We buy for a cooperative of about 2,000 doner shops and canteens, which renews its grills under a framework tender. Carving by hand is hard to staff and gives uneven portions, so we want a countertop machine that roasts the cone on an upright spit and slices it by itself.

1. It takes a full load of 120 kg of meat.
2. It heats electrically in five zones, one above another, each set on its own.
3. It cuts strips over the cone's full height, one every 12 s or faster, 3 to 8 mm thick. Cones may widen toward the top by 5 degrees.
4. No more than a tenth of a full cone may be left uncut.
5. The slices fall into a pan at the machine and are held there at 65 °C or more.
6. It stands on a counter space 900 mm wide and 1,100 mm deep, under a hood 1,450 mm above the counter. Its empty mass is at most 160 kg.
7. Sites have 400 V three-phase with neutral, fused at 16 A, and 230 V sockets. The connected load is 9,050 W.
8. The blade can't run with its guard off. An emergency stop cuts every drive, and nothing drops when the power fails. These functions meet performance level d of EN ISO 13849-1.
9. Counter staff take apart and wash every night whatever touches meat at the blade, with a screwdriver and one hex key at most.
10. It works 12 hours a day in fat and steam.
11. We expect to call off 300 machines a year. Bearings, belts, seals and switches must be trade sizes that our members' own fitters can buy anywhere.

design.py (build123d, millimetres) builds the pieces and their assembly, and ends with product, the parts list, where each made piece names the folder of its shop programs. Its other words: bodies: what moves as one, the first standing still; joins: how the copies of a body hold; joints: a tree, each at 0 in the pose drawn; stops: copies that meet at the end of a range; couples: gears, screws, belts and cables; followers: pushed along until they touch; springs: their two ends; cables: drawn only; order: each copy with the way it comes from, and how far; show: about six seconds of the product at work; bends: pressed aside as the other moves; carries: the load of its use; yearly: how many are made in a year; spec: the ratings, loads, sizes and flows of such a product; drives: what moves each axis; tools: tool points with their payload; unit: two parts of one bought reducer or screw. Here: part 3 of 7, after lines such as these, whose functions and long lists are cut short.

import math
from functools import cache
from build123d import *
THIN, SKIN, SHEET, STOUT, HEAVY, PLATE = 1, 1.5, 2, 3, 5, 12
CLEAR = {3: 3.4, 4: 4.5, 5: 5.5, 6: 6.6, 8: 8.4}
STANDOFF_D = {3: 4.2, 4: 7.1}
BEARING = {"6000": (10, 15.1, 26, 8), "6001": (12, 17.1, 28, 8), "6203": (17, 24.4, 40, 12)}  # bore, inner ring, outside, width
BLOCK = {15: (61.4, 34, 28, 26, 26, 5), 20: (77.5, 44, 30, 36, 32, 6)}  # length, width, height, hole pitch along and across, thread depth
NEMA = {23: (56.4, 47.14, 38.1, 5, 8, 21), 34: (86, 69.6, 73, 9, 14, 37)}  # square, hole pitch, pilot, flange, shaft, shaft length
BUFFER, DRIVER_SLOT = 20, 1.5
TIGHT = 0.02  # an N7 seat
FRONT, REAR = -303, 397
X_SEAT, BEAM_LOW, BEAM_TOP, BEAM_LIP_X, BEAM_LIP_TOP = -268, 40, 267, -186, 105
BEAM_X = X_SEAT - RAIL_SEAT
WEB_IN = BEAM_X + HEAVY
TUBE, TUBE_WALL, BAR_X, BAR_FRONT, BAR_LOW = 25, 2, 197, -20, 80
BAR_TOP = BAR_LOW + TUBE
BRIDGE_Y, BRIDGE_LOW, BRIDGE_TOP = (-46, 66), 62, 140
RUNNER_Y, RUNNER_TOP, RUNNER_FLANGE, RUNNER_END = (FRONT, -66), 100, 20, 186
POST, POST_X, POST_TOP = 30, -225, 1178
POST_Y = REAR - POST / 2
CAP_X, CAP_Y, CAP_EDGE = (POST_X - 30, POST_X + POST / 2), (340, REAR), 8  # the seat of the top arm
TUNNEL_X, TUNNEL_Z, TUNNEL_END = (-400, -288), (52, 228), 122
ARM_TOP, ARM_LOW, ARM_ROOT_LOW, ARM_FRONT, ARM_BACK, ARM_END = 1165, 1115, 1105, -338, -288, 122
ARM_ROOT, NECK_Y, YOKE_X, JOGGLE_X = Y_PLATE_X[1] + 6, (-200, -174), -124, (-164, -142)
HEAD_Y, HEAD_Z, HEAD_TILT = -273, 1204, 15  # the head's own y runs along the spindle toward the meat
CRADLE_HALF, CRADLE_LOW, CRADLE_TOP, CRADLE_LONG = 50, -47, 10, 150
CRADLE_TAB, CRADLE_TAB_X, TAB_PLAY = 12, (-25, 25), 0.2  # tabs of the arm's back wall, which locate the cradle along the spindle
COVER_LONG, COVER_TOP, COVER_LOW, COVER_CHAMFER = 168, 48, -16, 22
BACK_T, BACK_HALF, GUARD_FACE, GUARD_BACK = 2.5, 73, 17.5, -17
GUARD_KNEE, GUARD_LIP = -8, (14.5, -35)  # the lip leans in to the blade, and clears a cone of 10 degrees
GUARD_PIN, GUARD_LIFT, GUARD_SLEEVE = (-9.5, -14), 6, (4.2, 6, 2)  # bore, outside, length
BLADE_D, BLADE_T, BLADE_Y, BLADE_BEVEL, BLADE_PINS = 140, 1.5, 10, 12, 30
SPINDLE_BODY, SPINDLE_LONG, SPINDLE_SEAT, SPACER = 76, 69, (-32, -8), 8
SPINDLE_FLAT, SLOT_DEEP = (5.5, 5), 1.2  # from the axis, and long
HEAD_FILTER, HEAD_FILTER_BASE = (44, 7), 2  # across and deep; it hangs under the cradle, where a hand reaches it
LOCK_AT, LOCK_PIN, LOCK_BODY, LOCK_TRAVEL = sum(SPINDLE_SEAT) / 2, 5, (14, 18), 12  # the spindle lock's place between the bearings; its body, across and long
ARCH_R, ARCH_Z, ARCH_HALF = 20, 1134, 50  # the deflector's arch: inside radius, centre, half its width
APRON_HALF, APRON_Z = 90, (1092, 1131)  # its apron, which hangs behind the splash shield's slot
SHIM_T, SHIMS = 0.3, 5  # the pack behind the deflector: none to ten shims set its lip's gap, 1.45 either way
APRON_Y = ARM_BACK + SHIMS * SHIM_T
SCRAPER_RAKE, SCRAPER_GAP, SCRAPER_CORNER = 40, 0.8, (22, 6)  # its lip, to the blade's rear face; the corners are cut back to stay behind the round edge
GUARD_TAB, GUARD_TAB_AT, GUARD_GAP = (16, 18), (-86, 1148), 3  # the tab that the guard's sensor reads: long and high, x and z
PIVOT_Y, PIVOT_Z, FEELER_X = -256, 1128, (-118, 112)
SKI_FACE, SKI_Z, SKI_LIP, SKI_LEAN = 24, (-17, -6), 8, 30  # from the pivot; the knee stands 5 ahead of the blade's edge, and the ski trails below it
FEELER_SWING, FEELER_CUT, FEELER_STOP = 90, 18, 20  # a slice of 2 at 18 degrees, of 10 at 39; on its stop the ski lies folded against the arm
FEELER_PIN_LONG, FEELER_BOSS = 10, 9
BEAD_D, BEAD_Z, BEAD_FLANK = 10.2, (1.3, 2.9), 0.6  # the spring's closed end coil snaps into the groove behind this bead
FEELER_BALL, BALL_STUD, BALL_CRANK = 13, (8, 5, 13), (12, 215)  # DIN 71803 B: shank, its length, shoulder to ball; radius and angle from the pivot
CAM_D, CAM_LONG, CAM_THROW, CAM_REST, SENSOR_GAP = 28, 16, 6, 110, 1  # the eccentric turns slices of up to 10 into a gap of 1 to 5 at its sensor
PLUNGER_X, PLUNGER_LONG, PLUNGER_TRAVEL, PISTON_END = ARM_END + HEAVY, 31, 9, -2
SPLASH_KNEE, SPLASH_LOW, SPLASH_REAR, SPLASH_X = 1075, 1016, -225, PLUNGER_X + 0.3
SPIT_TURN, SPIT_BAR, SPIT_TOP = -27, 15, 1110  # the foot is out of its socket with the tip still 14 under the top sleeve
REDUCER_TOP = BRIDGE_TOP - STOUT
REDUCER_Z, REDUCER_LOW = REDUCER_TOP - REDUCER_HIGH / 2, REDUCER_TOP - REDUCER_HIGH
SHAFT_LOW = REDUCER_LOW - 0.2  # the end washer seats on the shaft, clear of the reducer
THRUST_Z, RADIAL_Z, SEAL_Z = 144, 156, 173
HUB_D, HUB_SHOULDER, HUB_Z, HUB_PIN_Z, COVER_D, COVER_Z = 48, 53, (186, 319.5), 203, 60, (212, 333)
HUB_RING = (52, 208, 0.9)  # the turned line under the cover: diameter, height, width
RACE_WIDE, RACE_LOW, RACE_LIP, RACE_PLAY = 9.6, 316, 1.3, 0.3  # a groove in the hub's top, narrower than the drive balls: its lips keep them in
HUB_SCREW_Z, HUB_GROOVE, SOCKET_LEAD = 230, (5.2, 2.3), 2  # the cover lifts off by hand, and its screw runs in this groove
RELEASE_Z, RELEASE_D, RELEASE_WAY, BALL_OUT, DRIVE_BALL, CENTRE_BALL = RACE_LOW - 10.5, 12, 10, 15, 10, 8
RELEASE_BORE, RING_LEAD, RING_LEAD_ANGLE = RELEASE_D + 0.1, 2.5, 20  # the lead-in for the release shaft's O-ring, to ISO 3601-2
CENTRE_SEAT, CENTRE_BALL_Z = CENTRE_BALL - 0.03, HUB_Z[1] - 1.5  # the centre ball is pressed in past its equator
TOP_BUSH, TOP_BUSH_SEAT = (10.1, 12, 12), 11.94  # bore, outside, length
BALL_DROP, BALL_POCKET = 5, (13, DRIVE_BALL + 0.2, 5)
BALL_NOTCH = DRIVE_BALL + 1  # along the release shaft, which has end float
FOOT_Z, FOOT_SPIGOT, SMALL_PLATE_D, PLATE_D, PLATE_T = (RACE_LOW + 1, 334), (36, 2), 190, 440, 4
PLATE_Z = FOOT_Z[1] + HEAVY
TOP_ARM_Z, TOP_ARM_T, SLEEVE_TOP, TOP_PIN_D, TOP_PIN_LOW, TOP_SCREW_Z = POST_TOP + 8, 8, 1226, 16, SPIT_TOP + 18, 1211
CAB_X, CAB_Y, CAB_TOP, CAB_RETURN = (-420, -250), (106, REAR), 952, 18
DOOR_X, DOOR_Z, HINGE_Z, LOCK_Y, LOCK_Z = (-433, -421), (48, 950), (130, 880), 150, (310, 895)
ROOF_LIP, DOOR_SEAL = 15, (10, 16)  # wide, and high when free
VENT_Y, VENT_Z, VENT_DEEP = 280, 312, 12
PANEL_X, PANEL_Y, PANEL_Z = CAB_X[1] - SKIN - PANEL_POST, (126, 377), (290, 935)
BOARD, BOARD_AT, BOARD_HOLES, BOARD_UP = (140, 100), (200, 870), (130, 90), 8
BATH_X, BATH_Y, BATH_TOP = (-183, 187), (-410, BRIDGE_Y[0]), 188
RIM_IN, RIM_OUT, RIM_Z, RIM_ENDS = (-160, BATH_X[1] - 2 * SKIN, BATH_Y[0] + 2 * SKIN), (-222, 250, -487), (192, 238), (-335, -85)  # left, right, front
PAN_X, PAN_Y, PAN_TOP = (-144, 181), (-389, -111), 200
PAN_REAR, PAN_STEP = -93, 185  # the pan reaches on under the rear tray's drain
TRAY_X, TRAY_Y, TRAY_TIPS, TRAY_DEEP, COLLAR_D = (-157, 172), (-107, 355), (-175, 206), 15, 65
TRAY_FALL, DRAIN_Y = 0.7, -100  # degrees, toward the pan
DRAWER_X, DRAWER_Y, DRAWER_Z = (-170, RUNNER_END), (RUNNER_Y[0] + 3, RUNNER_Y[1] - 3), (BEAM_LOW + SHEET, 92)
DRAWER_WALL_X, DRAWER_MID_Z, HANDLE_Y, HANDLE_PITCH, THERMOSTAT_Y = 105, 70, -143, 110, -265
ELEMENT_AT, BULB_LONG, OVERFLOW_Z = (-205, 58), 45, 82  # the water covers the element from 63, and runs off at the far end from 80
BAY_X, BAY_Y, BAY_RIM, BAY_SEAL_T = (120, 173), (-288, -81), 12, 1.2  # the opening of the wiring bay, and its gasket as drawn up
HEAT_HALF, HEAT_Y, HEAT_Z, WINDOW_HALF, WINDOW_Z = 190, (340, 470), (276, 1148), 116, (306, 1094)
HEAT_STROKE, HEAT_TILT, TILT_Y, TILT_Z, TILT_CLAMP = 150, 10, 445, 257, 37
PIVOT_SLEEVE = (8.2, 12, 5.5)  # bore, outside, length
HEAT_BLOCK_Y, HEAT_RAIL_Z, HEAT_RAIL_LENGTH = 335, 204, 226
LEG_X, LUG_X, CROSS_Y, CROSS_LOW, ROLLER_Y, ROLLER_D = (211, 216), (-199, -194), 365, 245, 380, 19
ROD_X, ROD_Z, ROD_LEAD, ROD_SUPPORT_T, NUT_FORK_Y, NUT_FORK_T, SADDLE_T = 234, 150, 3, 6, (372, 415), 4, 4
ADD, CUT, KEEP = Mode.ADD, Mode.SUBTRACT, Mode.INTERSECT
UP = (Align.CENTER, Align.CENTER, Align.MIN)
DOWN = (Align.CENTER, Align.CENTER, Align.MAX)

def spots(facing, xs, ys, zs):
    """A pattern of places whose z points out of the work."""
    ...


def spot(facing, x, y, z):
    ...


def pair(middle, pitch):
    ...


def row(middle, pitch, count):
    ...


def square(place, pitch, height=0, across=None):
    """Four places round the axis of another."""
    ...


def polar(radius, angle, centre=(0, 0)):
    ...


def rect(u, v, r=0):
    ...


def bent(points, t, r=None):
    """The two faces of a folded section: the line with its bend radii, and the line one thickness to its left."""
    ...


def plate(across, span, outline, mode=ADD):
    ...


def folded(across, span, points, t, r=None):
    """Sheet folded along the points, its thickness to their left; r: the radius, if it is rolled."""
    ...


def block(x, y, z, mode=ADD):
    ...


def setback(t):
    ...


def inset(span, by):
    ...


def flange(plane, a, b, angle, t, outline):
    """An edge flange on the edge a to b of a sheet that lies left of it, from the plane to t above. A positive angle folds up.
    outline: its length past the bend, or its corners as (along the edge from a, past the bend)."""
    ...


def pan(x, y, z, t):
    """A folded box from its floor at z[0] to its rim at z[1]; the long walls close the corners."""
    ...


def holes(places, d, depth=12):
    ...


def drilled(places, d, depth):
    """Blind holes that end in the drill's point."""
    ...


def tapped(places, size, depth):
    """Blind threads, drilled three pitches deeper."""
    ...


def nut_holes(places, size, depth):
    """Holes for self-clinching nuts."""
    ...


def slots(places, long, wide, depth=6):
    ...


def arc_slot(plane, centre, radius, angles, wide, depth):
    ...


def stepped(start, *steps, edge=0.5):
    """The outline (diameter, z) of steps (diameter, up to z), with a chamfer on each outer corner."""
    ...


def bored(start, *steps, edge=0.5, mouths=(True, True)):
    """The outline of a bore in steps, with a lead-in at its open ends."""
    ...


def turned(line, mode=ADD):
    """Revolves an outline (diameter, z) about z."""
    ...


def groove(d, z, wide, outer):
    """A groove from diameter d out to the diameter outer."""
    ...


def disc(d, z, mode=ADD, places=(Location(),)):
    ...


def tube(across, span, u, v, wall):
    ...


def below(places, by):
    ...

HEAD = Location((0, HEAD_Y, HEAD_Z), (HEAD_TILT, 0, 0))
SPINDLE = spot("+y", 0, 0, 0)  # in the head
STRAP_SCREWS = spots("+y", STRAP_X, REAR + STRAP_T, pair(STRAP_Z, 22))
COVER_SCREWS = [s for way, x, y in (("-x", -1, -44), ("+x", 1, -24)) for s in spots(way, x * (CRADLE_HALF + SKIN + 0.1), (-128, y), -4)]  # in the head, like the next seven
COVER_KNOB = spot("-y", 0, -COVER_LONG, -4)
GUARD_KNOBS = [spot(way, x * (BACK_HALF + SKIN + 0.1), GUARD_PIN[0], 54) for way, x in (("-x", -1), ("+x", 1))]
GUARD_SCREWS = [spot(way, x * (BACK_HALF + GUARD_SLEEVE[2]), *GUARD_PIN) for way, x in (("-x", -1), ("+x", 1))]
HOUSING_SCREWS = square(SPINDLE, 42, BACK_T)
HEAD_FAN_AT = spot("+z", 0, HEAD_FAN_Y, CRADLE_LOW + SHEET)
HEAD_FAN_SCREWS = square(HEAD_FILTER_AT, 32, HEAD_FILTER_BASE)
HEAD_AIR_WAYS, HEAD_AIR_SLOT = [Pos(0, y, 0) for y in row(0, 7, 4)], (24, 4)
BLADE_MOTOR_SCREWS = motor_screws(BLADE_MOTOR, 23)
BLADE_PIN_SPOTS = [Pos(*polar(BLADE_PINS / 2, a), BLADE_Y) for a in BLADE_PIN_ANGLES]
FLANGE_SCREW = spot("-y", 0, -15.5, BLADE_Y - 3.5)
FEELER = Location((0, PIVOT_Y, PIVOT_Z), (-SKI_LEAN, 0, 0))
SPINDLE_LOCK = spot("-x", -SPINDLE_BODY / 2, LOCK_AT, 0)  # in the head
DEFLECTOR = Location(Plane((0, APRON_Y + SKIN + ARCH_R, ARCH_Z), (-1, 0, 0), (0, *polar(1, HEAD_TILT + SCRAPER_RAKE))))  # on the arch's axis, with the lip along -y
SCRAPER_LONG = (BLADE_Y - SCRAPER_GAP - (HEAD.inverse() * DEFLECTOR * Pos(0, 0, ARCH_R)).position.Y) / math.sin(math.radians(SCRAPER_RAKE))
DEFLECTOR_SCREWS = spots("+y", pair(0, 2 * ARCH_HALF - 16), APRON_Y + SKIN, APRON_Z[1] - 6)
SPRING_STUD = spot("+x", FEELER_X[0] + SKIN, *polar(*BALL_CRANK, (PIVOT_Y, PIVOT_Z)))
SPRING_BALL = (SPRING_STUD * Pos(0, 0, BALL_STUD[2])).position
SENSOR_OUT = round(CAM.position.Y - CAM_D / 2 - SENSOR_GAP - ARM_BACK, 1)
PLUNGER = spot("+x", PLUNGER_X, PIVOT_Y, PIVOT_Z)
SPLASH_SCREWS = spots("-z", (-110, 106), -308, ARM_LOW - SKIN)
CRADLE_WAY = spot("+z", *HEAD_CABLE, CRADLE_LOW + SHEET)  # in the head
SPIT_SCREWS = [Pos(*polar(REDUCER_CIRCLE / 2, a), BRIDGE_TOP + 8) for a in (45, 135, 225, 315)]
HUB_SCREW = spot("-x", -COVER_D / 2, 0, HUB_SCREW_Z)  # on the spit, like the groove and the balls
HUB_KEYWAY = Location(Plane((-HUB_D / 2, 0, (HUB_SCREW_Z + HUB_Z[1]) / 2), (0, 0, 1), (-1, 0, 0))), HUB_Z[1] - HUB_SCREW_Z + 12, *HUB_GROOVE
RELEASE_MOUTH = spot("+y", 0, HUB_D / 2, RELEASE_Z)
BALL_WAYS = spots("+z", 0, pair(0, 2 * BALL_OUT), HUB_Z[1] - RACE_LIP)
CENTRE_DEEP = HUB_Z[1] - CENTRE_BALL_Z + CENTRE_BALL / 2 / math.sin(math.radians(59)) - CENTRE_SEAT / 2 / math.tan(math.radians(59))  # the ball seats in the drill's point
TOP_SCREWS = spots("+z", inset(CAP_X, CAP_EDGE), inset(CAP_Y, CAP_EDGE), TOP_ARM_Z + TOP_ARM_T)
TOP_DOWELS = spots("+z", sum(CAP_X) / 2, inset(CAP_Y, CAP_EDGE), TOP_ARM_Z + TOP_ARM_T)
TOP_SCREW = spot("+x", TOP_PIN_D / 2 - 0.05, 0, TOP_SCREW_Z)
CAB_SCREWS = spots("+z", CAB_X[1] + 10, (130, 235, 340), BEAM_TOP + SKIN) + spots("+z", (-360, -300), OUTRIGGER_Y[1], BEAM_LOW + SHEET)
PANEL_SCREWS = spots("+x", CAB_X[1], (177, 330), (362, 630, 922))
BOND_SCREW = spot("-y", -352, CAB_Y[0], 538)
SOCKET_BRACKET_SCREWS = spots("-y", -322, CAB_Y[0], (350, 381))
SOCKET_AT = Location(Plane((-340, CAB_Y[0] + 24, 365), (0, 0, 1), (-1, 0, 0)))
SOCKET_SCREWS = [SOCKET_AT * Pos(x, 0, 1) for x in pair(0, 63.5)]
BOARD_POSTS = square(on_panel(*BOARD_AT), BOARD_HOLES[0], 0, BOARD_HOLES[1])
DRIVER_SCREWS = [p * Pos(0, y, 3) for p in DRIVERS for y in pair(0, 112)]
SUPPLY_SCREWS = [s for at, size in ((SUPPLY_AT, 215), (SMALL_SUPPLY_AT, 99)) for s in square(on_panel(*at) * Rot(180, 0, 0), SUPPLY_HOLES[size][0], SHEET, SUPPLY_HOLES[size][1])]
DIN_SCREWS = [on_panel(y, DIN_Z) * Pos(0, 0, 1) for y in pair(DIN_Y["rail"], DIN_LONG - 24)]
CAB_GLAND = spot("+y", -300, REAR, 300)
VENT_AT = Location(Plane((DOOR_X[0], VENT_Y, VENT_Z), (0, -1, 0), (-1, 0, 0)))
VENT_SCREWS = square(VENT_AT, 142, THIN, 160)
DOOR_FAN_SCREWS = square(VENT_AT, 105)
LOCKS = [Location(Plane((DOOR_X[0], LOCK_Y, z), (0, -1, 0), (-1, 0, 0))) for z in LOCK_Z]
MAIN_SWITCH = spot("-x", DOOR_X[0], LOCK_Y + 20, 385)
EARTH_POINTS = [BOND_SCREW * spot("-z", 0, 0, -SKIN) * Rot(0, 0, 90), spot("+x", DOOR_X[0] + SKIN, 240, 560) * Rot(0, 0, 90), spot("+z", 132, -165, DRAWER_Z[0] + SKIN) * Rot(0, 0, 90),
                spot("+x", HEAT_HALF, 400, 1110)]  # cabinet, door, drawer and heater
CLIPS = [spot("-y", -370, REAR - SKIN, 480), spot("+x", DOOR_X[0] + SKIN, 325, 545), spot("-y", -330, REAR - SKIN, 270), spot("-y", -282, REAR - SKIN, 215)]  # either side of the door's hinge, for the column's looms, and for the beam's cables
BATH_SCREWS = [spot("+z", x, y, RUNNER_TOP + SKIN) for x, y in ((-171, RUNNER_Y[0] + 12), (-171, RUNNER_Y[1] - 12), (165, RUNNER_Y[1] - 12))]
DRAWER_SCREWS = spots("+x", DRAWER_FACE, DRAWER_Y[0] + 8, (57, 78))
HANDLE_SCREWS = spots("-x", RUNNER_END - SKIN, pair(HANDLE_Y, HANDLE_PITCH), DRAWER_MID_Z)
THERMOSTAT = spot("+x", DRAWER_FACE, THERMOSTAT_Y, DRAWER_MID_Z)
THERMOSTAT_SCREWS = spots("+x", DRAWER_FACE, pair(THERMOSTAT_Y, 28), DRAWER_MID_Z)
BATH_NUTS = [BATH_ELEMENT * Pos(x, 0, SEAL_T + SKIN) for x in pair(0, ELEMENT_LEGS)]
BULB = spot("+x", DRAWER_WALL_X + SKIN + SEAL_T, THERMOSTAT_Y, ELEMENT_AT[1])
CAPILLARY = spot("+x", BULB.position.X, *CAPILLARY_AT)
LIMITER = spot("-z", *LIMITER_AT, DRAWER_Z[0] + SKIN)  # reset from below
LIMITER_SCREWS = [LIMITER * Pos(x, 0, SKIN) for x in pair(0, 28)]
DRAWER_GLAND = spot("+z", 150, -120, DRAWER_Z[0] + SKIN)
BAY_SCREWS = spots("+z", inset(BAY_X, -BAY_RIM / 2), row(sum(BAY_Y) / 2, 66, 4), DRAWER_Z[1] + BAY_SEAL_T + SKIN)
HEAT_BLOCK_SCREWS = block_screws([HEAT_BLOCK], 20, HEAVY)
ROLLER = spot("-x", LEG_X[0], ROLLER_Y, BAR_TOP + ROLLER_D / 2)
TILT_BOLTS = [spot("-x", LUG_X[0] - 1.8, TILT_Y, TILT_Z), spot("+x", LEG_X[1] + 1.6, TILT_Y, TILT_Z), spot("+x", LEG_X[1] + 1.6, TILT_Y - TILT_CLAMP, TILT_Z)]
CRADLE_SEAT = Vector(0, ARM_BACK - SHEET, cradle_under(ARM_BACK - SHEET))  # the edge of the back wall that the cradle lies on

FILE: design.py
def make_arm_end():
    with BuildPart() as end:
        plate("x", (ARM_END, PLUNGER_X), [(ARM_FRONT, ARM_LOW), (PIVOT_Y + 18, ARM_LOW, 3), (PIVOT_Y + 18, ARM_TOP, 3), (ARM_FRONT, ARM_TOP)])
        holes([PLUNGER], 16)
    return end.part


def make_cradle():
    with BuildPart() as cradle:
        folded("y", (-CRADLE_LONG, 0), [(-CRADLE_HALF, CRADLE_TOP), (-CRADLE_HALF, CRADLE_LOW), (CRADLE_HALF, CRADLE_LOW), (CRADLE_HALF, CRADLE_TOP)], SHEET)
        nut_holes(COVER_SCREWS, 4, 5)
        holes(HEAD_FAN_SCREWS, CLEAR[3], HEAD_FILTER_BASE + 3)
        slots([HEAD_FAN_AT * way for way in HEAD_AIR_WAYS], *HEAD_AIR_SLOT)  # air inlet
        holes([CRADLE_WAY], 16, 3)  # cable way
        tab = [Plane(HEAD).to_local_coords(corner).Y for corner in (CRADLE_SEAT, CRADLE_SEAT + (0, SHEET, SHEET))]
        for x in CRADLE_TAB_X:
            block(pair(x, CRADLE_TAB + 1), inset(tab, -TAB_PLAY / 2), (CRADLE_LOW, CRADLE_LOW + SHEET), CUT)  # welded shut over the tabs
        holes(below([SPINDLE_LOCK], -LOCK_BODY[1]), LOCK_BODY[0] + 1, LOCK_BODY[1])
    return cradle.part


def make_cradle_end():
    with BuildPart() as end:
        y, lug = -CRADLE_LONG - SHEET, -COVER_LONG + SKIN
        folded("x", pair(0, 2 * CRADLE_HALF), [(lug, 12), (lug, COVER_LOW), (y, COVER_LOW), (y, CRADLE_LOW)], SHEET)
        nut_holes([COVER_KNOB], 5, 5)
        holes([spot("-y", 7 - CRADLE_HALF, y, CRADLE_LOW + 12)], 4, SHEET)
    return end.part


def make_blade_back():
    with BuildPart() as back:
        s = setback(BACK_T)
        folded("z", (-30, 64), [(BACK_HALF, GUARD_BACK), (BACK_HALF, BACK_T), (-BACK_HALF, BACK_T), (-BACK_HALF, GUARD_BACK)], BACK_T)
        folded("x", pair(0, 2 * (BACK_HALF - s - 1)), [(BACK_T, CRADLE_LOW), (BACK_T, 72), (-10, 82)], BACK_T)
        holes([SPINDLE * Pos(0, 0, BACK_T)], 40.3)
        holes(HOUSING_SCREWS, CLEAR[4])
        nut_holes(GUARD_KNOBS, 5, 6)
        nut_holes(GUARD_SCREWS, 4, 6)
        holes([spot("-x", -BACK_HALF, LOCK_AT, 0)], LOCK_BODY[0] + 3, BACK_T)  # a finger reaches the spindle lock through this notch
    return back.part


COVER_HALF = CRADLE_HALF + SKIN + 0.1
COVER_LINE = [(COVER_HALF, COVER_LOW), (COVER_HALF, COVER_TOP - COVER_CHAMFER), (COVER_HALF - COVER_CHAMFER, COVER_TOP), (COVER_CHAMFER - COVER_HALF, COVER_TOP), (-COVER_HALF, COVER_TOP - COVER_CHAMFER), (-COVER_HALF, COVER_LOW)]


def make_motor_cover():
    with BuildPart() as cover:
        folded("y", (-COVER_LONG + SKIN, -0.5), COVER_LINE, SKIN)
        slots([p * Rot(0, 0, 90) for p in COVER_SCREWS], 12, CLEAR[4], 3)
        holes(below([SPINDLE_LOCK], -LOCK_BODY[1]), LOCK_BODY[0] + 1, LOCK_BODY[1])
    return cover.part


def make_cover_end():
    with BuildPart() as end:
        plate("y", (-COVER_LONG, -COVER_LONG + SKIN), bent(COVER_LINE, SKIN)[0][1:-1] + [COVER_LINE[-1], COVER_LINE[0]])
        holes([COVER_KNOB], CLEAR[5])
        holes([COVER_KNOB * Pos(x, 0, 0) for x in pair(0, 36)], 5)
    return end.part


def make_guard():  # hangs on two sleeves: with its thumb screws out it is lifted and drawn forward, which takes its tab off the safety sensor
    with BuildPart() as guard:
        half, s, (y, z), wide = BACK_HALF + SKIN + 0.1, setback(SKIN), GUARD_PIN, GUARD_SLEEVE[1] + 0.3
        root, knee, low = GUARD_FACE - s, GUARD_KNEE + 2, GUARD_LIP[1]
        folded("z", (knee, 70), [(half, GUARD_FACE - 8), (half, GUARD_FACE), (-half, GUARD_FACE), (-half, GUARD_FACE - 8)], SKIN)
        for x in ((-half, SKIN - half), (half - SKIN, half)):
            plate("x", x, [(GUARD_LIP[0] - s, low), (root - 1, knee), (root, knee), (root, 70), (root - 1.5, 76), (-6, 88, 4), (GUARD_BACK, 76, 6), (GUARD_BACK, -29, 3), (-8, low, 4)])
            hook, gate = pair(y, wide), pair(z - GUARD_LIFT, wide)
            plate("x", x, [(hook[0], z + wide / 2, 3), (hook[1], z + wide / 2, 3), (hook[1], gate[0], 3), (GUARD_BACK - 1, gate[0]), (GUARD_BACK - 1, gate[1]), (hook[0], gate[1], 1)], CUT)
        folded("x", pair(0, 2 * (half - s - 0.5)), [GUARD_LIP, (GUARD_FACE, GUARD_KNEE), (GUARD_FACE, 76), (-5, 91), (-13, 83)], SKIN)
        holes(GUARD_KNOBS, CLEAR[5], 3)
        side = Plane(HEAD.inverse() * Location(Plane((-half, ARM_BACK + SENSOR_OUT + GUARD_GAP, GUARD_TAB_AT[1]), (0, 1, 0), (1, 0, 0))))  # upright in the arm, at the tab's face
        tab, corner = pair(0, GUARD_TAB[1]), side.to_local_coords(Vector(-half, GUARD_LIP[0] - s, low))
        plate(side, (0, SKIN), [(s, tab[0]), (s + 11, tab[0], 4), (corner.X, corner.Y), (s, corner.Y)])  # leg
        flange(side, (s, tab[1]), (s, tab[0]), -90, SKIN, rect((0, GUARD_TAB[1]), (0, GUARD_TAB[0])))
    return guard.part


def make_deflector(bevel=True):  # peels the slice off the blade's rear face, and turns it down along its apron to the pan
    with BuildPart() as deflector:
        turn = 180 - HEAD_TILT - SCRAPER_RAKE
        reach = ARCH_R * math.tan(math.radians(turn / 2))
        corner = (reach, ARCH_R)
        folded("x", pair(0, 2 * ARCH_HALF), [(-SCRAPER_LONG, ARCH_R), corner, polar(reach + ARCH_Z - ARM_LOW, -turn, corner)], SKIN, ARCH_R)
        wall = Plane(DEFLECTOR.inverse() * Location(Plane.XZ.offset(-APRON_Y)))
        plate(wall, (-SKIN, 0), rect(pair(0, 2 * APRON_HALF), APRON_Z, 4))
        holes([DEFLECTOR.inverse() * p for p in DEFLECTOR_SCREWS], CLEAR[4], 3)
        for side in (-1, 1):
            plate("z", (ARCH_R, ARCH_R + SKIN), [(side * (ARCH_HALF - u), v - SCRAPER_LONG) for u, v in ((0, 0), (SCRAPER_CORNER[0], 0), (0, SCRAPER_CORNER[1]))], CUT)
        if bevel:
            tip = (-SCRAPER_LONG, ARCH_R)
            plate("x", pair(0, 2 * ARCH_HALF), [tip, polar(4, SCRAPER_RAKE, tip), polar(4, 90, tip)], CUT)
    return deflector.part


def make_deflector_shim():  # fills the gap between apron and arm, and is captive on the deflector's screws
    with BuildPart() as shim:
        plate("y", (0, SHIM_T), rect(pair(0, 2 * APRON_HALF), (ARM_LOW, APRON_Z[1]), 4))
        holes([spot("+y", p.position.X, SHIM_T, p.position.Z) for p in DEFLECTOR_SCREWS], CLEAR[4], SHIM_T)
    return shim.part


def make_splash_shield():
    with BuildPart() as shield:
        front, side, s = ARM_FRONT - SKIN, SPLASH_X, setback(SKIN)
        folded("x", (-141, side + SKIN - s - 1), [(-297, ARM_LOW), (front, ARM_LOW), (front, SPLASH_KNEE), (front + 18, SPLASH_LOW + 2)], SKIN)
        plate("y", (-350, -300), [(-142, ARM_LOW - 5), (-141, ARM_LOW - 5), (-120, SPLASH_LOW + 1), (-142, SPLASH_LOW + 1)], CUT)
        plate("y", (-350, -290), [(-60, ARM_LOW + 1), (-60, 1102, 4), (50, 1102, 4), (50, ARM_LOW - s - 0.5), (83, ARM_LOW - s - 0.5), (83, ARM_LOW + 1)], CUT)
        folded("z", (SPLASH_KNEE + 2, ARM_LOW - 5), [(side - 10, front), (side + SKIN, front), (side + SKIN, front + 10)], SKIN)
        plate("x", (side, side + SKIN), [(front + s, SPLASH_KNEE), (front + 20, SPLASH_LOW + 1, 2), (-262, SPLASH_LOW, 2), (SPLASH_REAR, 1045, 4), (SPLASH_REAR, 1251, 4), (-272, 1251, 4), (front + s, ARM_TOP + 2)])
        folded("y", (-268, -229), [(side + SKIN, 1245), (side + SKIN, 1256), (side - 13, 1260)], SKIN)
        plate("x", (side, side + SKIN), rect((PIVOT_Y - 10.5, -200), pair(PIVOT_Z, 21), 10), CUT)  # hooks over the plunger
        holes(SPLASH_SCREWS, CLEAR[5], 3)
    return shield.part


def make_feeler():  # about its pivot, with the ski upright
    with BuildPart() as feeler:
        s, (low, top) = setback(SKIN), SKI_Z
        root, rest = SKI_FACE - s, 90 + SKI_LEAN
        folded("z", (low, top - s - 0.5), [(FEELER_X[1], SKI_FACE - 8), (FEELER_X[1], SKI_FACE), (FEELER_X[0], SKI_FACE), (FEELER_X[0], SKI_FACE - 8)], SKIN)
        folded("x", inset(FEELER_X, s + 0.5), [(SKI_FACE, low), (SKI_FACE, top), (SKI_FACE - SKI_LIP, top)], SKIN)
        tail = [(*polar(FEELER_STOP + out, rest + a), r) for out, a, r in ((7, -19, 5), (9, 20, 20), (9, FEELER_SWING - 20, 20), (7, FEELER_SWING + 19, 5))]
        for x, back in ((FEELER_X[0], tail), (FEELER_X[1] - SKIN, [(8, 8, 6), (-8, 8, 6), (-8, -8, 6)])):
            plate("x", (x, x + SKIN), [(root, low), (root, top - s - 0.5), (root - 3, top - s - 0.5), *back, (root - 10, low, 3)])
        holes([spot("+x", FEELER_X[1], 0, 0)], 6.2, 300)
        holes([FEELER.inverse() * SPRING_STUD], BALL_STUD[0] + 0.2, 3)  # the spring's ball stud is welded here
        arc_slot(Plane.YZ.offset(FEELER_X[0]), (0, 0), FEELER_STOP, (rest, rest + FEELER_SWING), 6.2, SKIN)
    return feeler.part


def make_feeler_cam():  # of ferritic stainless, which the sensor reads at its full range
    with BuildPart() as cam:
        turned(stepped(0, (CAM_D, CAM_LONG)))
        holes([Pos(-CAM_THROW, 0, CAM_LONG)], 6.5, CAM_LONG)  # in line with the pivot
    return cam.part


BEAD = list(zip((FEELER_BOSS, BEAD_D, BEAD_D, FEELER_BOSS), sorted(BEAD_Z + inset(BEAD_Z, BEAD_FLANK))))


def make_feeler_pin():  # plug welded from behind, which leaves its groove clear
    with BuildPart() as pin:
        turned(stepped(-SHEET, (5, 0), (FEELER_BOSS, FEELER_X[0] - YOKE_X - 0.2), (5.95, FEELER_PIN_LONG)))
        turned(BEAD)
    return pin.part


def make_plunger_sleeve():
    with BuildPart() as sleeve:
        turned(stepped(-6, (16, 0), (20, PLUNGER_LONG), edge=0.6))
        groove(14.5, -1.6, 1.6, 16.1)
        turned(bored(-6, (10, PLUNGER_LONG - 5), (6.1, PLUNGER_LONG), edge=0.3, mouths=(True, False)), CUT)
    return sleeve.part


def make_plunger_pin():
    with BuildPart() as pin:
        shoulder = FEELER_X[1] + 0.2 - PLUNGER_X
        turned(stepped(shoulder - 5, (5.95, shoulder), (9.92, PISTON_END), (7, PLUNGER_LONG - 5 - PLUNGER_TRAVEL), (6, PLUNGER_LONG + 9)))
    return pin.part


def make_spring(outer, wire, long):
    with BuildPart() as spring:
        disc(outer, (0, long))
        disc(outer - 2 * wire, (0, long), CUT)
    return spring.part


PLUNGER_SPRING = (9.6, 1, PLUNGER_LONG - 5 - PISTON_END)  # outside, wire, fitted length; 21 N keep the feeler on its pins
SPRING_BORE = 9.6
FEELER_SPRING = (SPRING_BORE + 1.6, 0.8, round(ARM_TOP - SHEET - SPRING_BALL.Z - math.sqrt(FEELER_BALL ** 2 - SPRING_BORE ** 2) / 2, 1))


def make_plunger_spring():
    return make_spring(*PLUNGER_SPRING)


def make_feeler_spring():  # hangs by its end coil behind the pin's bead, and stays on the arm when the feeler is off
    with BuildPart() as spring:
        add(make_spring(*FEELER_SPRING))
        turned(BEAD, CUT)  # the bead lies between the first two coils
    return spring.part


def make_thumb_screw():
    with BuildPart() as screw:
        turned(stepped(-7, (5, 0), (10, 4), (20, 11), edge=0.6))
        groove(3.8, -1.3, 1.3, 5.1)
    return screw.part

# ---- Blade spindle


def make_spindle_housing():
    with BuildPart() as housing:
        turned(stepped(-SPINDLE_LONG, (SPINDLE_BODY, 0), (40, BACK_T)))
        turned(bored(-SPINDLE_LONG, (NEMA[23][2] + 0.1, SPINDLE_SEAT[0] - 3), (22, SPINDLE_SEAT[0]), (28, -5), (30, BACK_T)), CUT)
        disc(29.4, (SPINDLE_SEAT[1], SPINDLE_SEAT[1] + 1.3), CUT)  # DIN 472
        tapped(square(Location(), 42), 4, 10)
        tapped(below(BLADE_MOTOR_SCREWS, NEMA[23][3]), 5, 10)
        holes(spots("-y", 0, -SPINDLE_BODY / 2, -41), 7, 24)  # the coupling's screw is reached through it
        lock = [SPINDLE.inverse() * SPINDLE_LOCK]
        tapped(lock, 10, 12)
        holes(lock, LOCK_PIN + 0.2, SPINDLE_BODY / 2)
    return housing.part


def make_spindle():
    with BuildPart() as spindle:
        turned(stepped(-46, (10, SPINDLE_SEAT[0] - 3), (12.01, SPINDLE_SEAT[1]), (16, BLADE_Y - 7), (11.97, BLADE_Y + BLADE_T - 0.2)))
        groove(11.5, SPINDLE_SEAT[0] - 1.1, 1.1, 13)  # DIN 471
        tapped([Pos(0, 0, BLADE_Y + BLADE_T - 0.2)], 6, 11)
        block((-5, 5), (-7, -SPINDLE_FLAT[0]), pair(FLANGE_SCREW.position.Z, SPINDLE_FLAT[1]), CUT)
        holes([SPINDLE.inverse() * SPINDLE_LOCK], LOCK_PIN + 0.3, SPINDLE_BODY)
    return spindle.part


def make_blade_flange():
    with BuildPart() as part:
        turned(stepped(BLADE_Y - 7, (42, BLADE_Y)))
        turned(bored(BLADE_Y - 7, (12, BLADE_Y), edge=0.3), CUT)
        holes(BLADE_PIN_SPOTS, 3.98)
        holes([FLANGE_SCREW * Pos(0, 0, 6)], 4, 20)
    return part.part


def make_blade():
    with BuildPart() as blade:
        turned([(BLADE_D - 2 * BLADE_T / math.tan(math.radians(BLADE_BEVEL)), 0), (BLADE_D, BLADE_T)])
        disc(12.2, (0, BLADE_T), CUT)
        holes(below(BLADE_PIN_SPOTS, BLADE_Y - BLADE_T), 4.3)
    return blade.part


def make_blade_screw():
    with BuildPart() as screw:
        turned(stepped(-8.7, (6, 0), (20, 3), edge=0.6))
        groove(4.6, -1.6, 1.6, 6.1)
        block((-11, 11), pair(0, DRIVER_SLOT), (3 - SLOT_DEEP, 3), CUT)
    return screw.part


# ---- Spit


def make_spit_housing():
    with BuildPart() as housing:
        top = SEAL_Z + 8
        turned(stepped(REDUCER_TOP + 0.5, (36, BRIDGE_TOP), (78, BRIDGE_TOP + 8), (50, top)))
        turned(bored(REDUCER_TOP + 0.5, (20, THRUST_Z), (30.4, RADIAL_Z - 1), (BEARING["6203"][2] - TIGHT, top), mouths=(False, True)), CUT)
        holes(SPIT_SCREWS, CLEAR[6])
    return housing.part


SPIT_KEY, SPIT_KEYWAY = Location(Plane((7, 0, REDUCER_Z), (0, 0, 1), (1, 0, 0))), (32, 5, 3)  # DIN 6885: length, width, depth


def make_spit_shaft():
    with BuildPart() as shaft:
        turned(stepped(SHAFT_LOW, (13.98, REDUCER_TOP + 1), (17.01, RADIAL_Z + 12), (23, RADIAL_Z + 13), (25, HUB_Z[0]), (19.97, HUB_Z[0] + 32)))
        tapped([spot("-z", 0, 0, SHAFT_LOW)], 6, 13)
        slots([SPIT_KEY], *SPIT_KEYWAY)
        holes([spot("+y", 0, 15, HUB_PIN_Z)], 6, 30)
    return shaft.part


def make_hub(milled=True):  # the drive balls go in through the cross bore, before the release shaft, and can't come out at the top
    with BuildPart() as hub:
        turned(stepped(HUB_Z[0], (HUB_SHOULDER, COVER_Z[0]), (HUB_D, HUB_Z[1])))
        groove(*HUB_RING, HUB_SHOULDER + 1)
        turned(bored(HUB_Z[0], (20, HUB_Z[0] + 35), mouths=(True, False)), CUT)
        holes([spot("+y", 0, 30, HUB_PIN_Z)], 6, 60)
        holes([RELEASE_MOUTH], RELEASE_BORE, HUB_D)
        drilled([Pos(0, 0, HUB_Z[1])], CENTRE_SEAT, CENTRE_DEEP)
        slots([HUB_KEYWAY[0]], *HUB_KEYWAY[1:])
        if milled:
            groove(2 * BALL_OUT - RACE_WIDE, RACE_LOW, HUB_Z[1] - RACE_LOW, 2 * BALL_OUT + RACE_WIDE)
            holes(BALL_WAYS, DRIVE_BALL + 0.2, BALL_WAYS[0].position.Z - RELEASE_Z)
            with Locations(RELEASE_MOUTH):  # its edges, and those of the ball way that the O-ring passes, are rounded and polished; the ring goes in with food grease
                Cone(RELEASE_BORE / 2, RELEASE_BORE / 2 + RING_LEAD * math.tan(math.radians(RING_LEAD_ANGLE)), RING_LEAD, align=DOWN, mode=CUT)
    return hub.part


def make_hub_cover():
    with BuildPart() as cover:
        turned(stepped(COVER_Z[0], (COVER_D, COVER_Z[1]), edge=1))
        bore, (low, top) = HUB_D + 0.1, COVER_Z
        turned([(bore + 1, low), (bore, low + 0.5), (bore, top - SOCKET_LEAD), (bore + 2 * SOCKET_LEAD, top)], CUT)
        holes(below([HUB_SCREW], -1), 5, 10)
        holes([spot("+y", 0, COVER_D / 2, RELEASE_Z)], RELEASE_WAY, 10)  # a screwdriver reaches the release shaft through it
    return cover.part


def make_release_shaft():
    with BuildPart() as shaft:
        half = HUB_D / 2 - 1
        turned(stepped(-half, (RELEASE_D, half)))
        groove(9.5, -1, 2, 13)  # for an O-ring 9 x 1.5
        for z in pair(0, 2 * BALL_OUT):  # a quarter turn brings these under the balls
            block((RELEASE_D / 2 - BALL_DROP, 7), (-7, 7), pair(z, BALL_NOTCH), CUT)
        block((-7, 7), pair(0, DRIVER_SLOT), (half - SLOT_DEEP, half), CUT)
    return shaft.part


FOOT_RECESS = (2 * BALL_OUT - RACE_WIDE + 2 * RACE_PLAY, HUB_Z[1] + 0.5)  # diameter, and the height of its floor
FOOT_CONE = CENTRE_BALL_Z + CENTRE_BALL / 2 * math.sqrt(2) - FOOT_RECESS[1]  # 90 degrees, on the centre ball


def make_spit_foot():  # a rib runs in the hub's groove and takes the drive balls
    with BuildPart() as foot:
        d, low, rib = HUB_D - 0.2, FOOT_RECESS[1], 2 * BALL_OUT + RACE_WIDE - 2 * RACE_PLAY
        turned([(rib - 1, FOOT_Z[0]), (rib, FOOT_Z[0] + 0.5), (rib, low), (d - SOCKET_LEAD, low), (d, low + SOCKET_LEAD)] + stepped(low, (d, FOOT_Z[1]), (FOOT_SPIGOT[0], FOOT_Z[1] + FOOT_SPIGOT[1]))[2:])
        disc(FOOT_RECESS[0], (FOOT_Z[0], low), CUT)
        with Locations((0, 0, low)):
            Cone(FOOT_CONE, 0, FOOT_CONE, align=UP, mode=CUT)
        slots([Location(Plane((0, y, FOOT_Z[0]), (0, 1, 0), (0, 0, -1))) for y in pair(0, 2 * BALL_OUT)], *BALL_POCKET)
    return foot.part


def make_small_plate():  # carries the large plate, or a small cone by itself; the welds lie sunk in its bore
    with BuildPart() as small:
        disc(SMALL_PLATE_D, (FOOT_Z[1], PLATE_Z))
        disc(FOOT_SPIGOT[0] + 0.3, (FOOT_Z[1], PLATE_Z), CUT)
    return small.part


def make_spit_bar():
    with BuildPart() as bar:
        plate("z", (FOOT_Z[1] + FOOT_SPIGOT[1], SPIT_TOP), rect(pair(0, SPIT_BAR), pair(0, SPIT_BAR), 1))
    return bar.part


def make_spit_tip():
    with BuildPart() as tip:
        turned([(13, SPIT_TOP), (14, SPIT_TOP + 0.5), (14, SPIT_TOP + 10), (10, SPIT_TOP + 15), (10, SPIT_TOP + 32), (2, SPIT_TOP + 40)])
    return tip.part


def make_meat_plate():
    with BuildPart() as meat:
        z, near, far, rim = (PLATE_Z, PLATE_Z + PLATE_T), SPIT_BAR / 2 + 0.2, 11, PLATE_D / 2
        disc(PLATE_D, z)
        mouth = [(near, -near), (near, 24), (far, 30), (far, rim - 2, 10), (far + 30, rim + 3)]
        plate("z", z, mouth + [(-p[0], *p[1:]) for p in mouth[::-1]], CUT)
        holes([Pos(0, 12 - rim, z[1])], 8)
    return meat.part


def make_top_arm():
    with BuildPart() as arm:
        x, y = CAP_X, CAP_Y
        plate("z", (TOP_ARM_Z, TOP_ARM_Z + TOP_ARM_T), [(x[1], y[1], 4), (x[0], y[1], 4), (x[0], 265, 30), (-92, -19, 25), (19, -19, 18), (19, 19, 18), (-68, 19, 12), (x[1], 280, 20)])
        holes(TOP_SCREWS, CLEAR[6])
        holes(TOP_DOWELS, 6 + TIGHT)
        disc(22.2, (TOP_ARM_Z, TOP_ARM_Z + TOP_ARM_T), CUT)
    return arm.part


def make_top_sleeve():
    with BuildPart() as sleeve:
        turned(stepped(TOP_ARM_Z - 6, (22, TOP_ARM_Z + TOP_ARM_T), (32, SLEEVE_TOP)))
        turned(bored(TOP_ARM_Z - 6, (TOP_PIN_D + 0.1, SLEEVE_TOP)), CUT)
        holes([TOP_SCREW * Pos(0, 0, 10)], 8, 14)
    return sleeve.part


def make_top_pin():
    with BuildPart() as pin:
        d = TOP_PIN_D - 0.1
        turned([(d - 2, TOP_PIN_LOW), (d, TOP_PIN_LOW + 1), (d, SLEEVE_TOP), (20, SLEEVE_TOP), (32, SLEEVE_TOP + 14), (32, SLEEVE_TOP + 16), (30, SLEEVE_TOP + 17)])
        drilled([spot("-z", 0, 0, TOP_PIN_LOW)], 10.5, TOP_BUSH[2] + 10)
        turned(bored(TOP_PIN_LOW, (TOP_BUSH_SEAT, TOP_PIN_LOW + TOP_BUSH[2]), edge=0.3, mouths=(True, False)), CUT)  # seat of the bush
    return pin.part


# ---- Cabinet


def make_cabinet():
    with BuildPart() as cabinet:
        x, y, s = CAB_X, CAB_Y, setback(SKIN)
        folded("z", (BEAM_LOW, CAB_TOP - SKIN), [(x[0], y[0] + CAB_RETURN), (x[0], y[0]), (x[1], y[0]), (x[1], y[1]), (x[0], y[1]), (x[0], y[1] - CAB_RETURN)], SKIN)
        block((BEAM_X - 1, 0), y, (0, BEAM_TOP + s + 2), CUT)
        block((TUNNEL_X[0] - 5, 0), (y[0], y[0] + SKIN), (0, TUNNEL_Z[1] + 3), CUT)
        folded("y", (y[0] + 8, POST_Y - POST / 2 - 10), [(x[1] - SKIN, BEAM_TOP + 20), (x[1] - SKIN, BEAM_TOP), (x[1] + 18, BEAM_TOP)], SKIN)
        holes(CAB_SCREWS[:3] + [BOND_SCREW], CLEAR[5], 3)
        holes(PANEL_SCREWS + SOCKET_BRACKET_SCREWS, CLEAR[4], 3)
        holes([CAB_GLAND], 16.3, 3)
        holes([CLIPS[0], *CLIPS[2:]], 5, 3)
        nut_holes(STRAP_SCREWS, 5, 7)
    return cabinet.part


def make_cabinet_roof():  # its lip and the walls' returns, welded tight, are the face that the door seals on
    with BuildPart() as roof:
        x, y, s = CAB_X[0], inset(CAB_Y, CAB_RETURN), setback(SKIN)
        plate("z", (CAB_TOP - SKIN, CAB_TOP), rect(CAB_X, CAB_Y, s))
        block((x, x + s), y, (0, CAB_TOP), CUT)
        folded("y", inset(y, 1), [(x + 2 * s, CAB_TOP), (x, CAB_TOP), (x, CAB_TOP - ROOF_LIP)], SKIN)
    return roof.part


def make_door_seal():  # over the top and down both sides, drawn as it sits, squeezed by 28%
    with BuildPart() as seal:
        y, z, wide = inset(CAB_Y, 4), inset(DOOR_Z, 4), DOOR_SEAL[0]
        block((DOOR_X[0] + SKIN, CAB_X[0]), y, (z[0], z[1] + 1))
        block((DOOR_X[0] + SKIN, CAB_X[0]), inset(y, wide), (z[0], z[1] + 1 - wide), CUT)
    return seal.part


def make_cabinet_floor():
    with BuildPart() as floor:
        plate("z", (BEAM_LOW, BEAM_LOW + SHEET), rect((CAB_X[0] + SKIN, BEAM_X - 1), (TUNNEL_END + 8, REAR - SKIN), 2))
        holes(CAB_SCREWS[3:], CLEAR[5])
    return floor.part


def make_door():  # lies on its outer face; x runs to the rear, y up
    with BuildPart() as door:
        pan(CAB_Y, DOOR_Z, (0, DOOR_X[1] - DOOR_X[0]), SKIN)
        seen = lambda places: [Pos(p.position.Y, p.position.Z, SKIN) for p in places]
        holes(seen([VENT_AT]), 112, 3)
        holes(seen(DOOR_FAN_SCREWS), CLEAR[4], 3)
        nut_holes(seen(VENT_SCREWS), 3, 3)
        holes(seen(LOCKS), 19.3, 3)
        holes(seen([MAIN_SWITCH]), 22.3, 3)
        holes(seen([EARTH_POINTS[1], CLIPS[1]]), 5, 3)
    return door.part


def make_vent_hood():
    with BuildPart() as hood:
        half, brim, high = 63, 78, pair(0, 184)
        folded("y", high, [(-brim, 0), (-half + THIN, 0), (-half + THIN, VENT_DEEP - THIN), (half - THIN, VENT_DEEP - THIN), (half - THIN, 0), (brim, 0)], THIN)
        slots(spots("+z", row(0, 25, 4), row(0, 14, 8), VENT_DEEP), 16, 5, 2)
        holes(square(Location(), 142, THIN, 160), CLEAR[3], 2)
    return hood.part


def make_panel():
    with BuildPart() as panel:
        plate("x", (PANEL_X, PANEL_X + SHEET), rect(PANEL_Y, PANEL_Z, 5))
        nut_holes(DRIVER_SCREWS + DIN_SCREWS, 4, 8)
        holes(PANEL_SCREWS, STANDOFF_D[4], 20)
        holes(BOARD_POSTS, STANDOFF_D[3])
        holes(SUPPLY_SCREWS, CLEAR[4])
    return panel.part


def make_socket_bracket():
    with BuildPart() as bracket:
        y, x = CAB_Y[0] + SKIN, SOCKET_AT.position.X
        folded("z", pair(SOCKET_AT.position.Z, 80), [(x, y + 36), (x, y), (-312, y)], SHEET)
        plate(Plane(SOCKET_AT), (0, -SHEET), rect(pair(0, 56), pair(0, 11.5), 2), CUT)
        nut_holes(SOCKET_BRACKET_SCREWS, 4, 5)
        holes(SOCKET_SCREWS, CLEAR[3], 5)
    return bracket.part


def make_main_board():
    with BuildPart() as board:
        plate("z", (0, 1.6), rect(pair(0, BOARD[0]), pair(0, BOARD[1])))
        holes(square(Location(), BOARD_HOLES[0], 1.6, BOARD_HOLES[1]), 3.2)
    return board.part


# ---- Trays. The corner gaps of bath, deep pan, rear tray and drawer are TIG welded tight; the beads are not drawn


def make_bath():
    with BuildPart() as bath:
        pan(BATH_X, BATH_Y, (RUNNER_TOP, BATH_TOP), SKIN)
        holes(BATH_SCREWS, CLEAR[5], 3)
    return bath.part


def rim(a, b, outer_a, outer_b, skirt, tab):
    """One side of the funnel round the pan: a sloping sheet whose upper face rises from a-b, with a skirt that laps the bath's wall."""
    a, b, outer_a, outer_b = Vector(*a, RIM_Z[0]), Vector(*b, RIM_Z[0]), Vector(*outer_a, RIM_Z[1]), Vector(*outer_b, RIM_Z[1])
    along = (b - a).normalized()
    normal = along.cross(outer_a - a).normalized()
    plane = Plane(a - normal * SKIN, along, normal)
    flat = lambda p: tuple(plane.to_local_coords(p))[:2]
    angle = 90 - normal.get_angle(Vector(0, 0, 1))
    back = setback(SKIN) * math.tan(math.radians(angle / 2))
    long, (u0, wide), (u1, _) = (b - a).length, flat(outer_a), flat(outer_b)
    low = [(u0 * back / wide, back), (long + (u1 - long) * back / wide, back)]
    plate(plane, (0, SKIN), [*low, (u1, wide), (u0, wide)])
    flange(plane, (4, back), (long - 4, back), -angle, SKIN, rect(skirt(long - 8), (0, 16)) if skirt(0) == (0, 0) else [(0, 0), (long - 8, 0), *skirt(long - 8)])
    if tab is not None:
        ends = ((u1, 10), (u1, wide - 3)) if tab else ((u0, wide - 3), (u0, 10))
        flange(plane, *ends, 90, SKIN, [(0, 0), (wide - 13, 0), (wide - 13, 8, 3), (0, 8, 3)])


def make_front_rim():
    with BuildPart() as part:
        rim((RIM_IN[1], RIM_IN[2]), (RIM_IN[0], RIM_IN[2]), (RIM_OUT[1], RIM_OUT[2]), (RIM_OUT[0], RIM_OUT[2]), lambda long: (0, long), None)
    return part.part


def make_right_rim():
    with BuildPart() as part:
        rim((RIM_IN[1], RIM_ENDS[1]), (RIM_IN[1], RIM_IN[2]), (RIM_OUT[1], RIM_ENDS[1]), (RIM_OUT[1], RIM_OUT[2]), lambda long: (0, long), False)
    return part.part


def make_left_rim():
    with BuildPart() as part:
        reach = PAN_Y[1] - RIM_IN[2] - 6
        rim((RIM_IN[0], RIM_IN[2]), (RIM_IN[0], RIM_ENDS[0]), (RIM_OUT[0], RIM_OUT[2]), (RIM_OUT[0], RIM_ENDS[0]), lambda long: [(long, 2), (reach, 2), (reach, 24), (-2.5, 24), (-2.5, 4), (0, 4)], True)
    return part.part


def make_rim_catch():
    with BuildPart() as catch:
        folded("x", pair(-3, 22), [(BATH_Y[0] - 14, BATH_TOP - 6), (BATH_Y[0] - 14, BATH_TOP - 14), (BATH_Y[0], BATH_TOP - 14), (BATH_Y[0], BATH_TOP - 1)], THIN)
    return catch.part


def make_deep_pan():
    with BuildPart() as part:
        pan(PAN_X, (PAN_Y[0], PAN_REAR), (RUNNER_TOP + SKIN, PAN_TOP), THIN)
        block(PAN_X, (PAN_Y[1], PAN_REAR), (PAN_STEP, PAN_TOP), CUT)
    return part.part


def make_strainer():
    with BuildPart() as strainer:
        y, low = inset(PAN_Y, 5), RUNNER_TOP + SKIN + THIN
        folded("x", inset(PAN_X, 4), [(y[1], low), (y[1], low + 20), (y[0], low + 20), (y[0], low)], THIN)
        holes(spots("+z", row(sum(PAN_X) / 2, 40, 7), row(sum(PAN_Y) / 2, 40, 6), low + 20), 8, 2)
    return strainer.part


def make_lid():
    with BuildPart() as lid:
        pan(inset(PAN_X, -2.2), inset(PAN_Y, -2.2), (PAN_TOP + THIN, PAN_TOP - 8), THIN)
        slots([Pos(25, PAN_Y[0] + 16, PAN_TOP + THIN)], 36, 10, 2)
    return lid.part


def make_rear_tray():  # with the spit and the hub cover off, it is tipped up at the front and lifted over the hub
    with BuildPart() as tray:
        z, top, s, (left, right) = BATH_TOP, BATH_TOP + TRAY_DEEP, setback(THIN), TRAY_X
        flare = lambda side, up: (TRAY_X[side] + (TRAY_TIPS[side] - TRAY_X[side]) * up / TRAY_DEEP, z + up)
        folded("y", inset(TRAY_Y, THIN + 0.2), [flare(0, TRAY_DEEP), (left, z), (right, z), flare(1, TRAY_DEEP)], THIN)
        for y in ((TRAY_Y[0], TRAY_Y[0] + s), (TRAY_Y[1] - s, TRAY_Y[1])):
            block(inset(TRAY_X, -1.5), y, (z, top), CUT)
        slope = math.degrees(math.atan2(TRAY_DEEP, TRAY_TIPS[1] - right))
        plate("y", (TRAY_Y[0], RIM_ENDS[1] + 10), [polar(by, slope + 90, end) for end, ways in ((flare(1, 4), (3, -3)), (flare(1, TRAY_DEEP + 1), (-3, 3))) for by in ways], CUT)  # clears the right rim
        folded("x", inset(TRAY_X, 1.5), [(TRAY_Y[0], z + 10), (TRAY_Y[0], z), (TRAY_Y[1], z), (TRAY_Y[1], top + 1)], THIN)
        low = s + 0.5
        plate("y", (TRAY_Y[0], TRAY_Y[0] + THIN), [flare(0, low), flare(1, low), (PAN_X[1], z + 4), (PAN_X[1], z + 10, 2), flare(0, 10)])
        plate("y", (TRAY_Y[1] - THIN, TRAY_Y[1]), [flare(0, low), flare(1, low), flare(1, TRAY_DEEP), (TRAY_TIPS[1], top + 1), (TRAY_TIPS[0], top + 1), flare(0, TRAY_DEEP)])
        plate("y", (TRAY_Y[1] - THIN, TRAY_Y[1]), rect((TRAY_TIPS[1] - 22, TRAY_TIPS[1] - 8), (top - 2, top + 9), 2))
        slots(spots("+z", row(sum(PAN_X) / 2, 60, 5), DRAIN_Y, z + THIN), 50, 5, 2)
        disc(COVER_D + 2, (z, z + THIN), CUT)
    return tray.part


def make_tray_collar():
    with BuildPart() as collar:
        disc(COLLAR_D, (BATH_TOP + THIN, BATH_TOP + 9))
        disc(COVER_D + 2, (BATH_TOP + THIN, BATH_TOP + 9), CUT)
    return collar.part


def make_drawer():
    with BuildPart() as drawer:
        pan(DRAWER_X, DRAWER_Y, DRAWER_Z, SKIN)
        nut_holes(DRAWER_SCREWS, 3, 5)
        holes(EARTH_POINTS[2:3], 5, 3)
        holes(HANDLE_SCREWS, CLEAR[6], 3)
        holes(THERMOSTAT_SCREWS, CLEAR[4], 5)
        holes([THERMOSTAT], 10, 5)
        holes(LIMITER_SCREWS, CLEAR[4], 3)
        holes(below([LIMITER], -SKIN), 10, 3)
        holes([DRAWER_GLAND], 16.3, 3)
        holes([DRAWER_GLAND * Pos(24, 0, 0)], 4, 3)  # weep hole
        slots([p * Rot(0, 0, 90) for p in spots("-x", DRAWER_X[0], pair(sum(DRAWER_Y) / 2, 100), OVERFLOW_Z)], 60, 4, 3)
    return drawer.part


def make_drawer_front():
    with BuildPart() as front:
        folded("y", inset(RUNNER_Y, -2), [(RUNNER_END, RUNNER_TOP - 3), (RUNNER_END, BEAM_LOW - 8), (RUNNER_END + 19, BEAM_LOW - 8)], SKIN)
        holes(DRAWER_SCREWS, CLEAR[3], 3)
        holes(HANDLE_SCREWS, CLEAR[6], 5)
        holes(THERMOSTAT_SCREWS, CLEAR[4], 3)
        holes([THERMOSTAT], 10, 3)
    return front.part


def make_drawer_wall():  # welded in all round, it shuts the wiring bay off from the water
    with BuildPart() as wall:
        x, y, low, top = (DRAWER_WALL_X, DRAWER_X[1] - SKIN), inset(DRAWER_Y, SKIN), DRAWER_Z[0] + SKIN, DRAWER_Z[1]
        folded("y", y, [(x[1], top), (x[0], top), (x[0], low)], SKIN)
        plate("x", x, [(y[0], low, SKIN + 0.5), (y[1], low, SKIN + 0.5), (y[1], top), (y[0], top)], KEEP)
        plate("z", (top - SKIN, top), rect(BAY_X, BAY_Y, 3), CUT)
        nut_holes(BAY_SCREWS, 3, 6)
        holes(BATH_NUTS, 14.3)
        holes([BULB, CAPILLARY], 10.3)
    return wall.part


def bay_cover(z):
    plate("z", z, rect(inset(BAY_X, -BAY_RIM), inset(BAY_Y, -BAY_RIM + 1), 3))
    holes(BAY_SCREWS, CLEAR[3])


def make_drawer_gasket():
    with BuildPart() as gasket:
        z = pair(DRAWER_Z[1] + BAY_SEAL_T / 2, SKIN)
        bay_cover(z)
        plate("z", z, rect(BAY_X, BAY_Y, 3), CUT)
    return gasket.part

def make_drawer_lid():
    with BuildPart() as lid:
        bay_cover((DRAWER_Z[1] + BAY_SEAL_T, DRAWER_Z[1] + BAY_SEAL_T + SKIN))
    return lid.part


# ---- Heater carriage, TIG welded


def make_heater_slide():
    with BuildPart() as slide:
        x = WEB_IN + BLOCK[20][2]
        folded("y", (HEAT_BLOCK_Y - 28, TILT_Y + 16), [(LUG_X[1] + 8, CROSS_LOW), (x, CROSS_LOW), (x, HEAT_RAIL_Z - 23)], HEAVY)
        holes(HEAT_BLOCK_SCREWS, CLEAR[5], 6)
    return slide.part


def make_heater_lug():
    with BuildPart() as lug:
        plate("x", LUG_X, [(CROSS_Y - 6, CROSS_LOW), (TILT_Y + 14, CROSS_LOW), (TILT_Y + 14, TILT_Z + 12, 10), (CROSS_Y - 6, CROSS_LOW + TUBE + 1, 3)])
        holes(TILT_BOLTS[:1], PIVOT_SLEEVE[1] + 0.3)
    return lug.part


def make_heater_tube():
    with BuildPart() as cross:
        tube("x", (LUG_X[1], LEG_X[0]), (CROSS_Y, CROSS_Y + TUBE), (CROSS_LOW, CROSS_LOW + TUBE), TUBE_WALL)
        holes([spot("-z", 0, CROSS_Y + TUBE / 2, CROSS_LOW)], 3.5, 4)  # vent
    return cross.part


def make_heater_leg():
    with BuildPart() as leg:
        top, low = HEAT_Z[0] - 4, BAR_TOP + 2
        plate("x", LEG_X, [(ROLLER_Y - 14, low, 4), (NUT_FORK_Y[1] + 4, low, 4), (NUT_FORK_Y[1] + 4, 160, 10), (TILT_Y + 13, 192, 10), (TILT_Y + 13, top - 2, 10), (CROSS_Y - 4, top, 3), (CROSS_Y - 4, CROSS_LOW - 3, 3), (415, CROSS_LOW - 3, 6), (ROLLER_Y - 14, 178, 10)])
        holes(TILT_BOLTS[1:2], CLEAR[8])
        arc_slot(Plane.YZ.offset(LEG_X[0]), (TILT_Y, TILT_Z), TILT_CLAMP, (180 - HEAT_TILT, 180), CLEAR[8], HEAVY)
        holes([ROLLER], 6)
    return leg.part
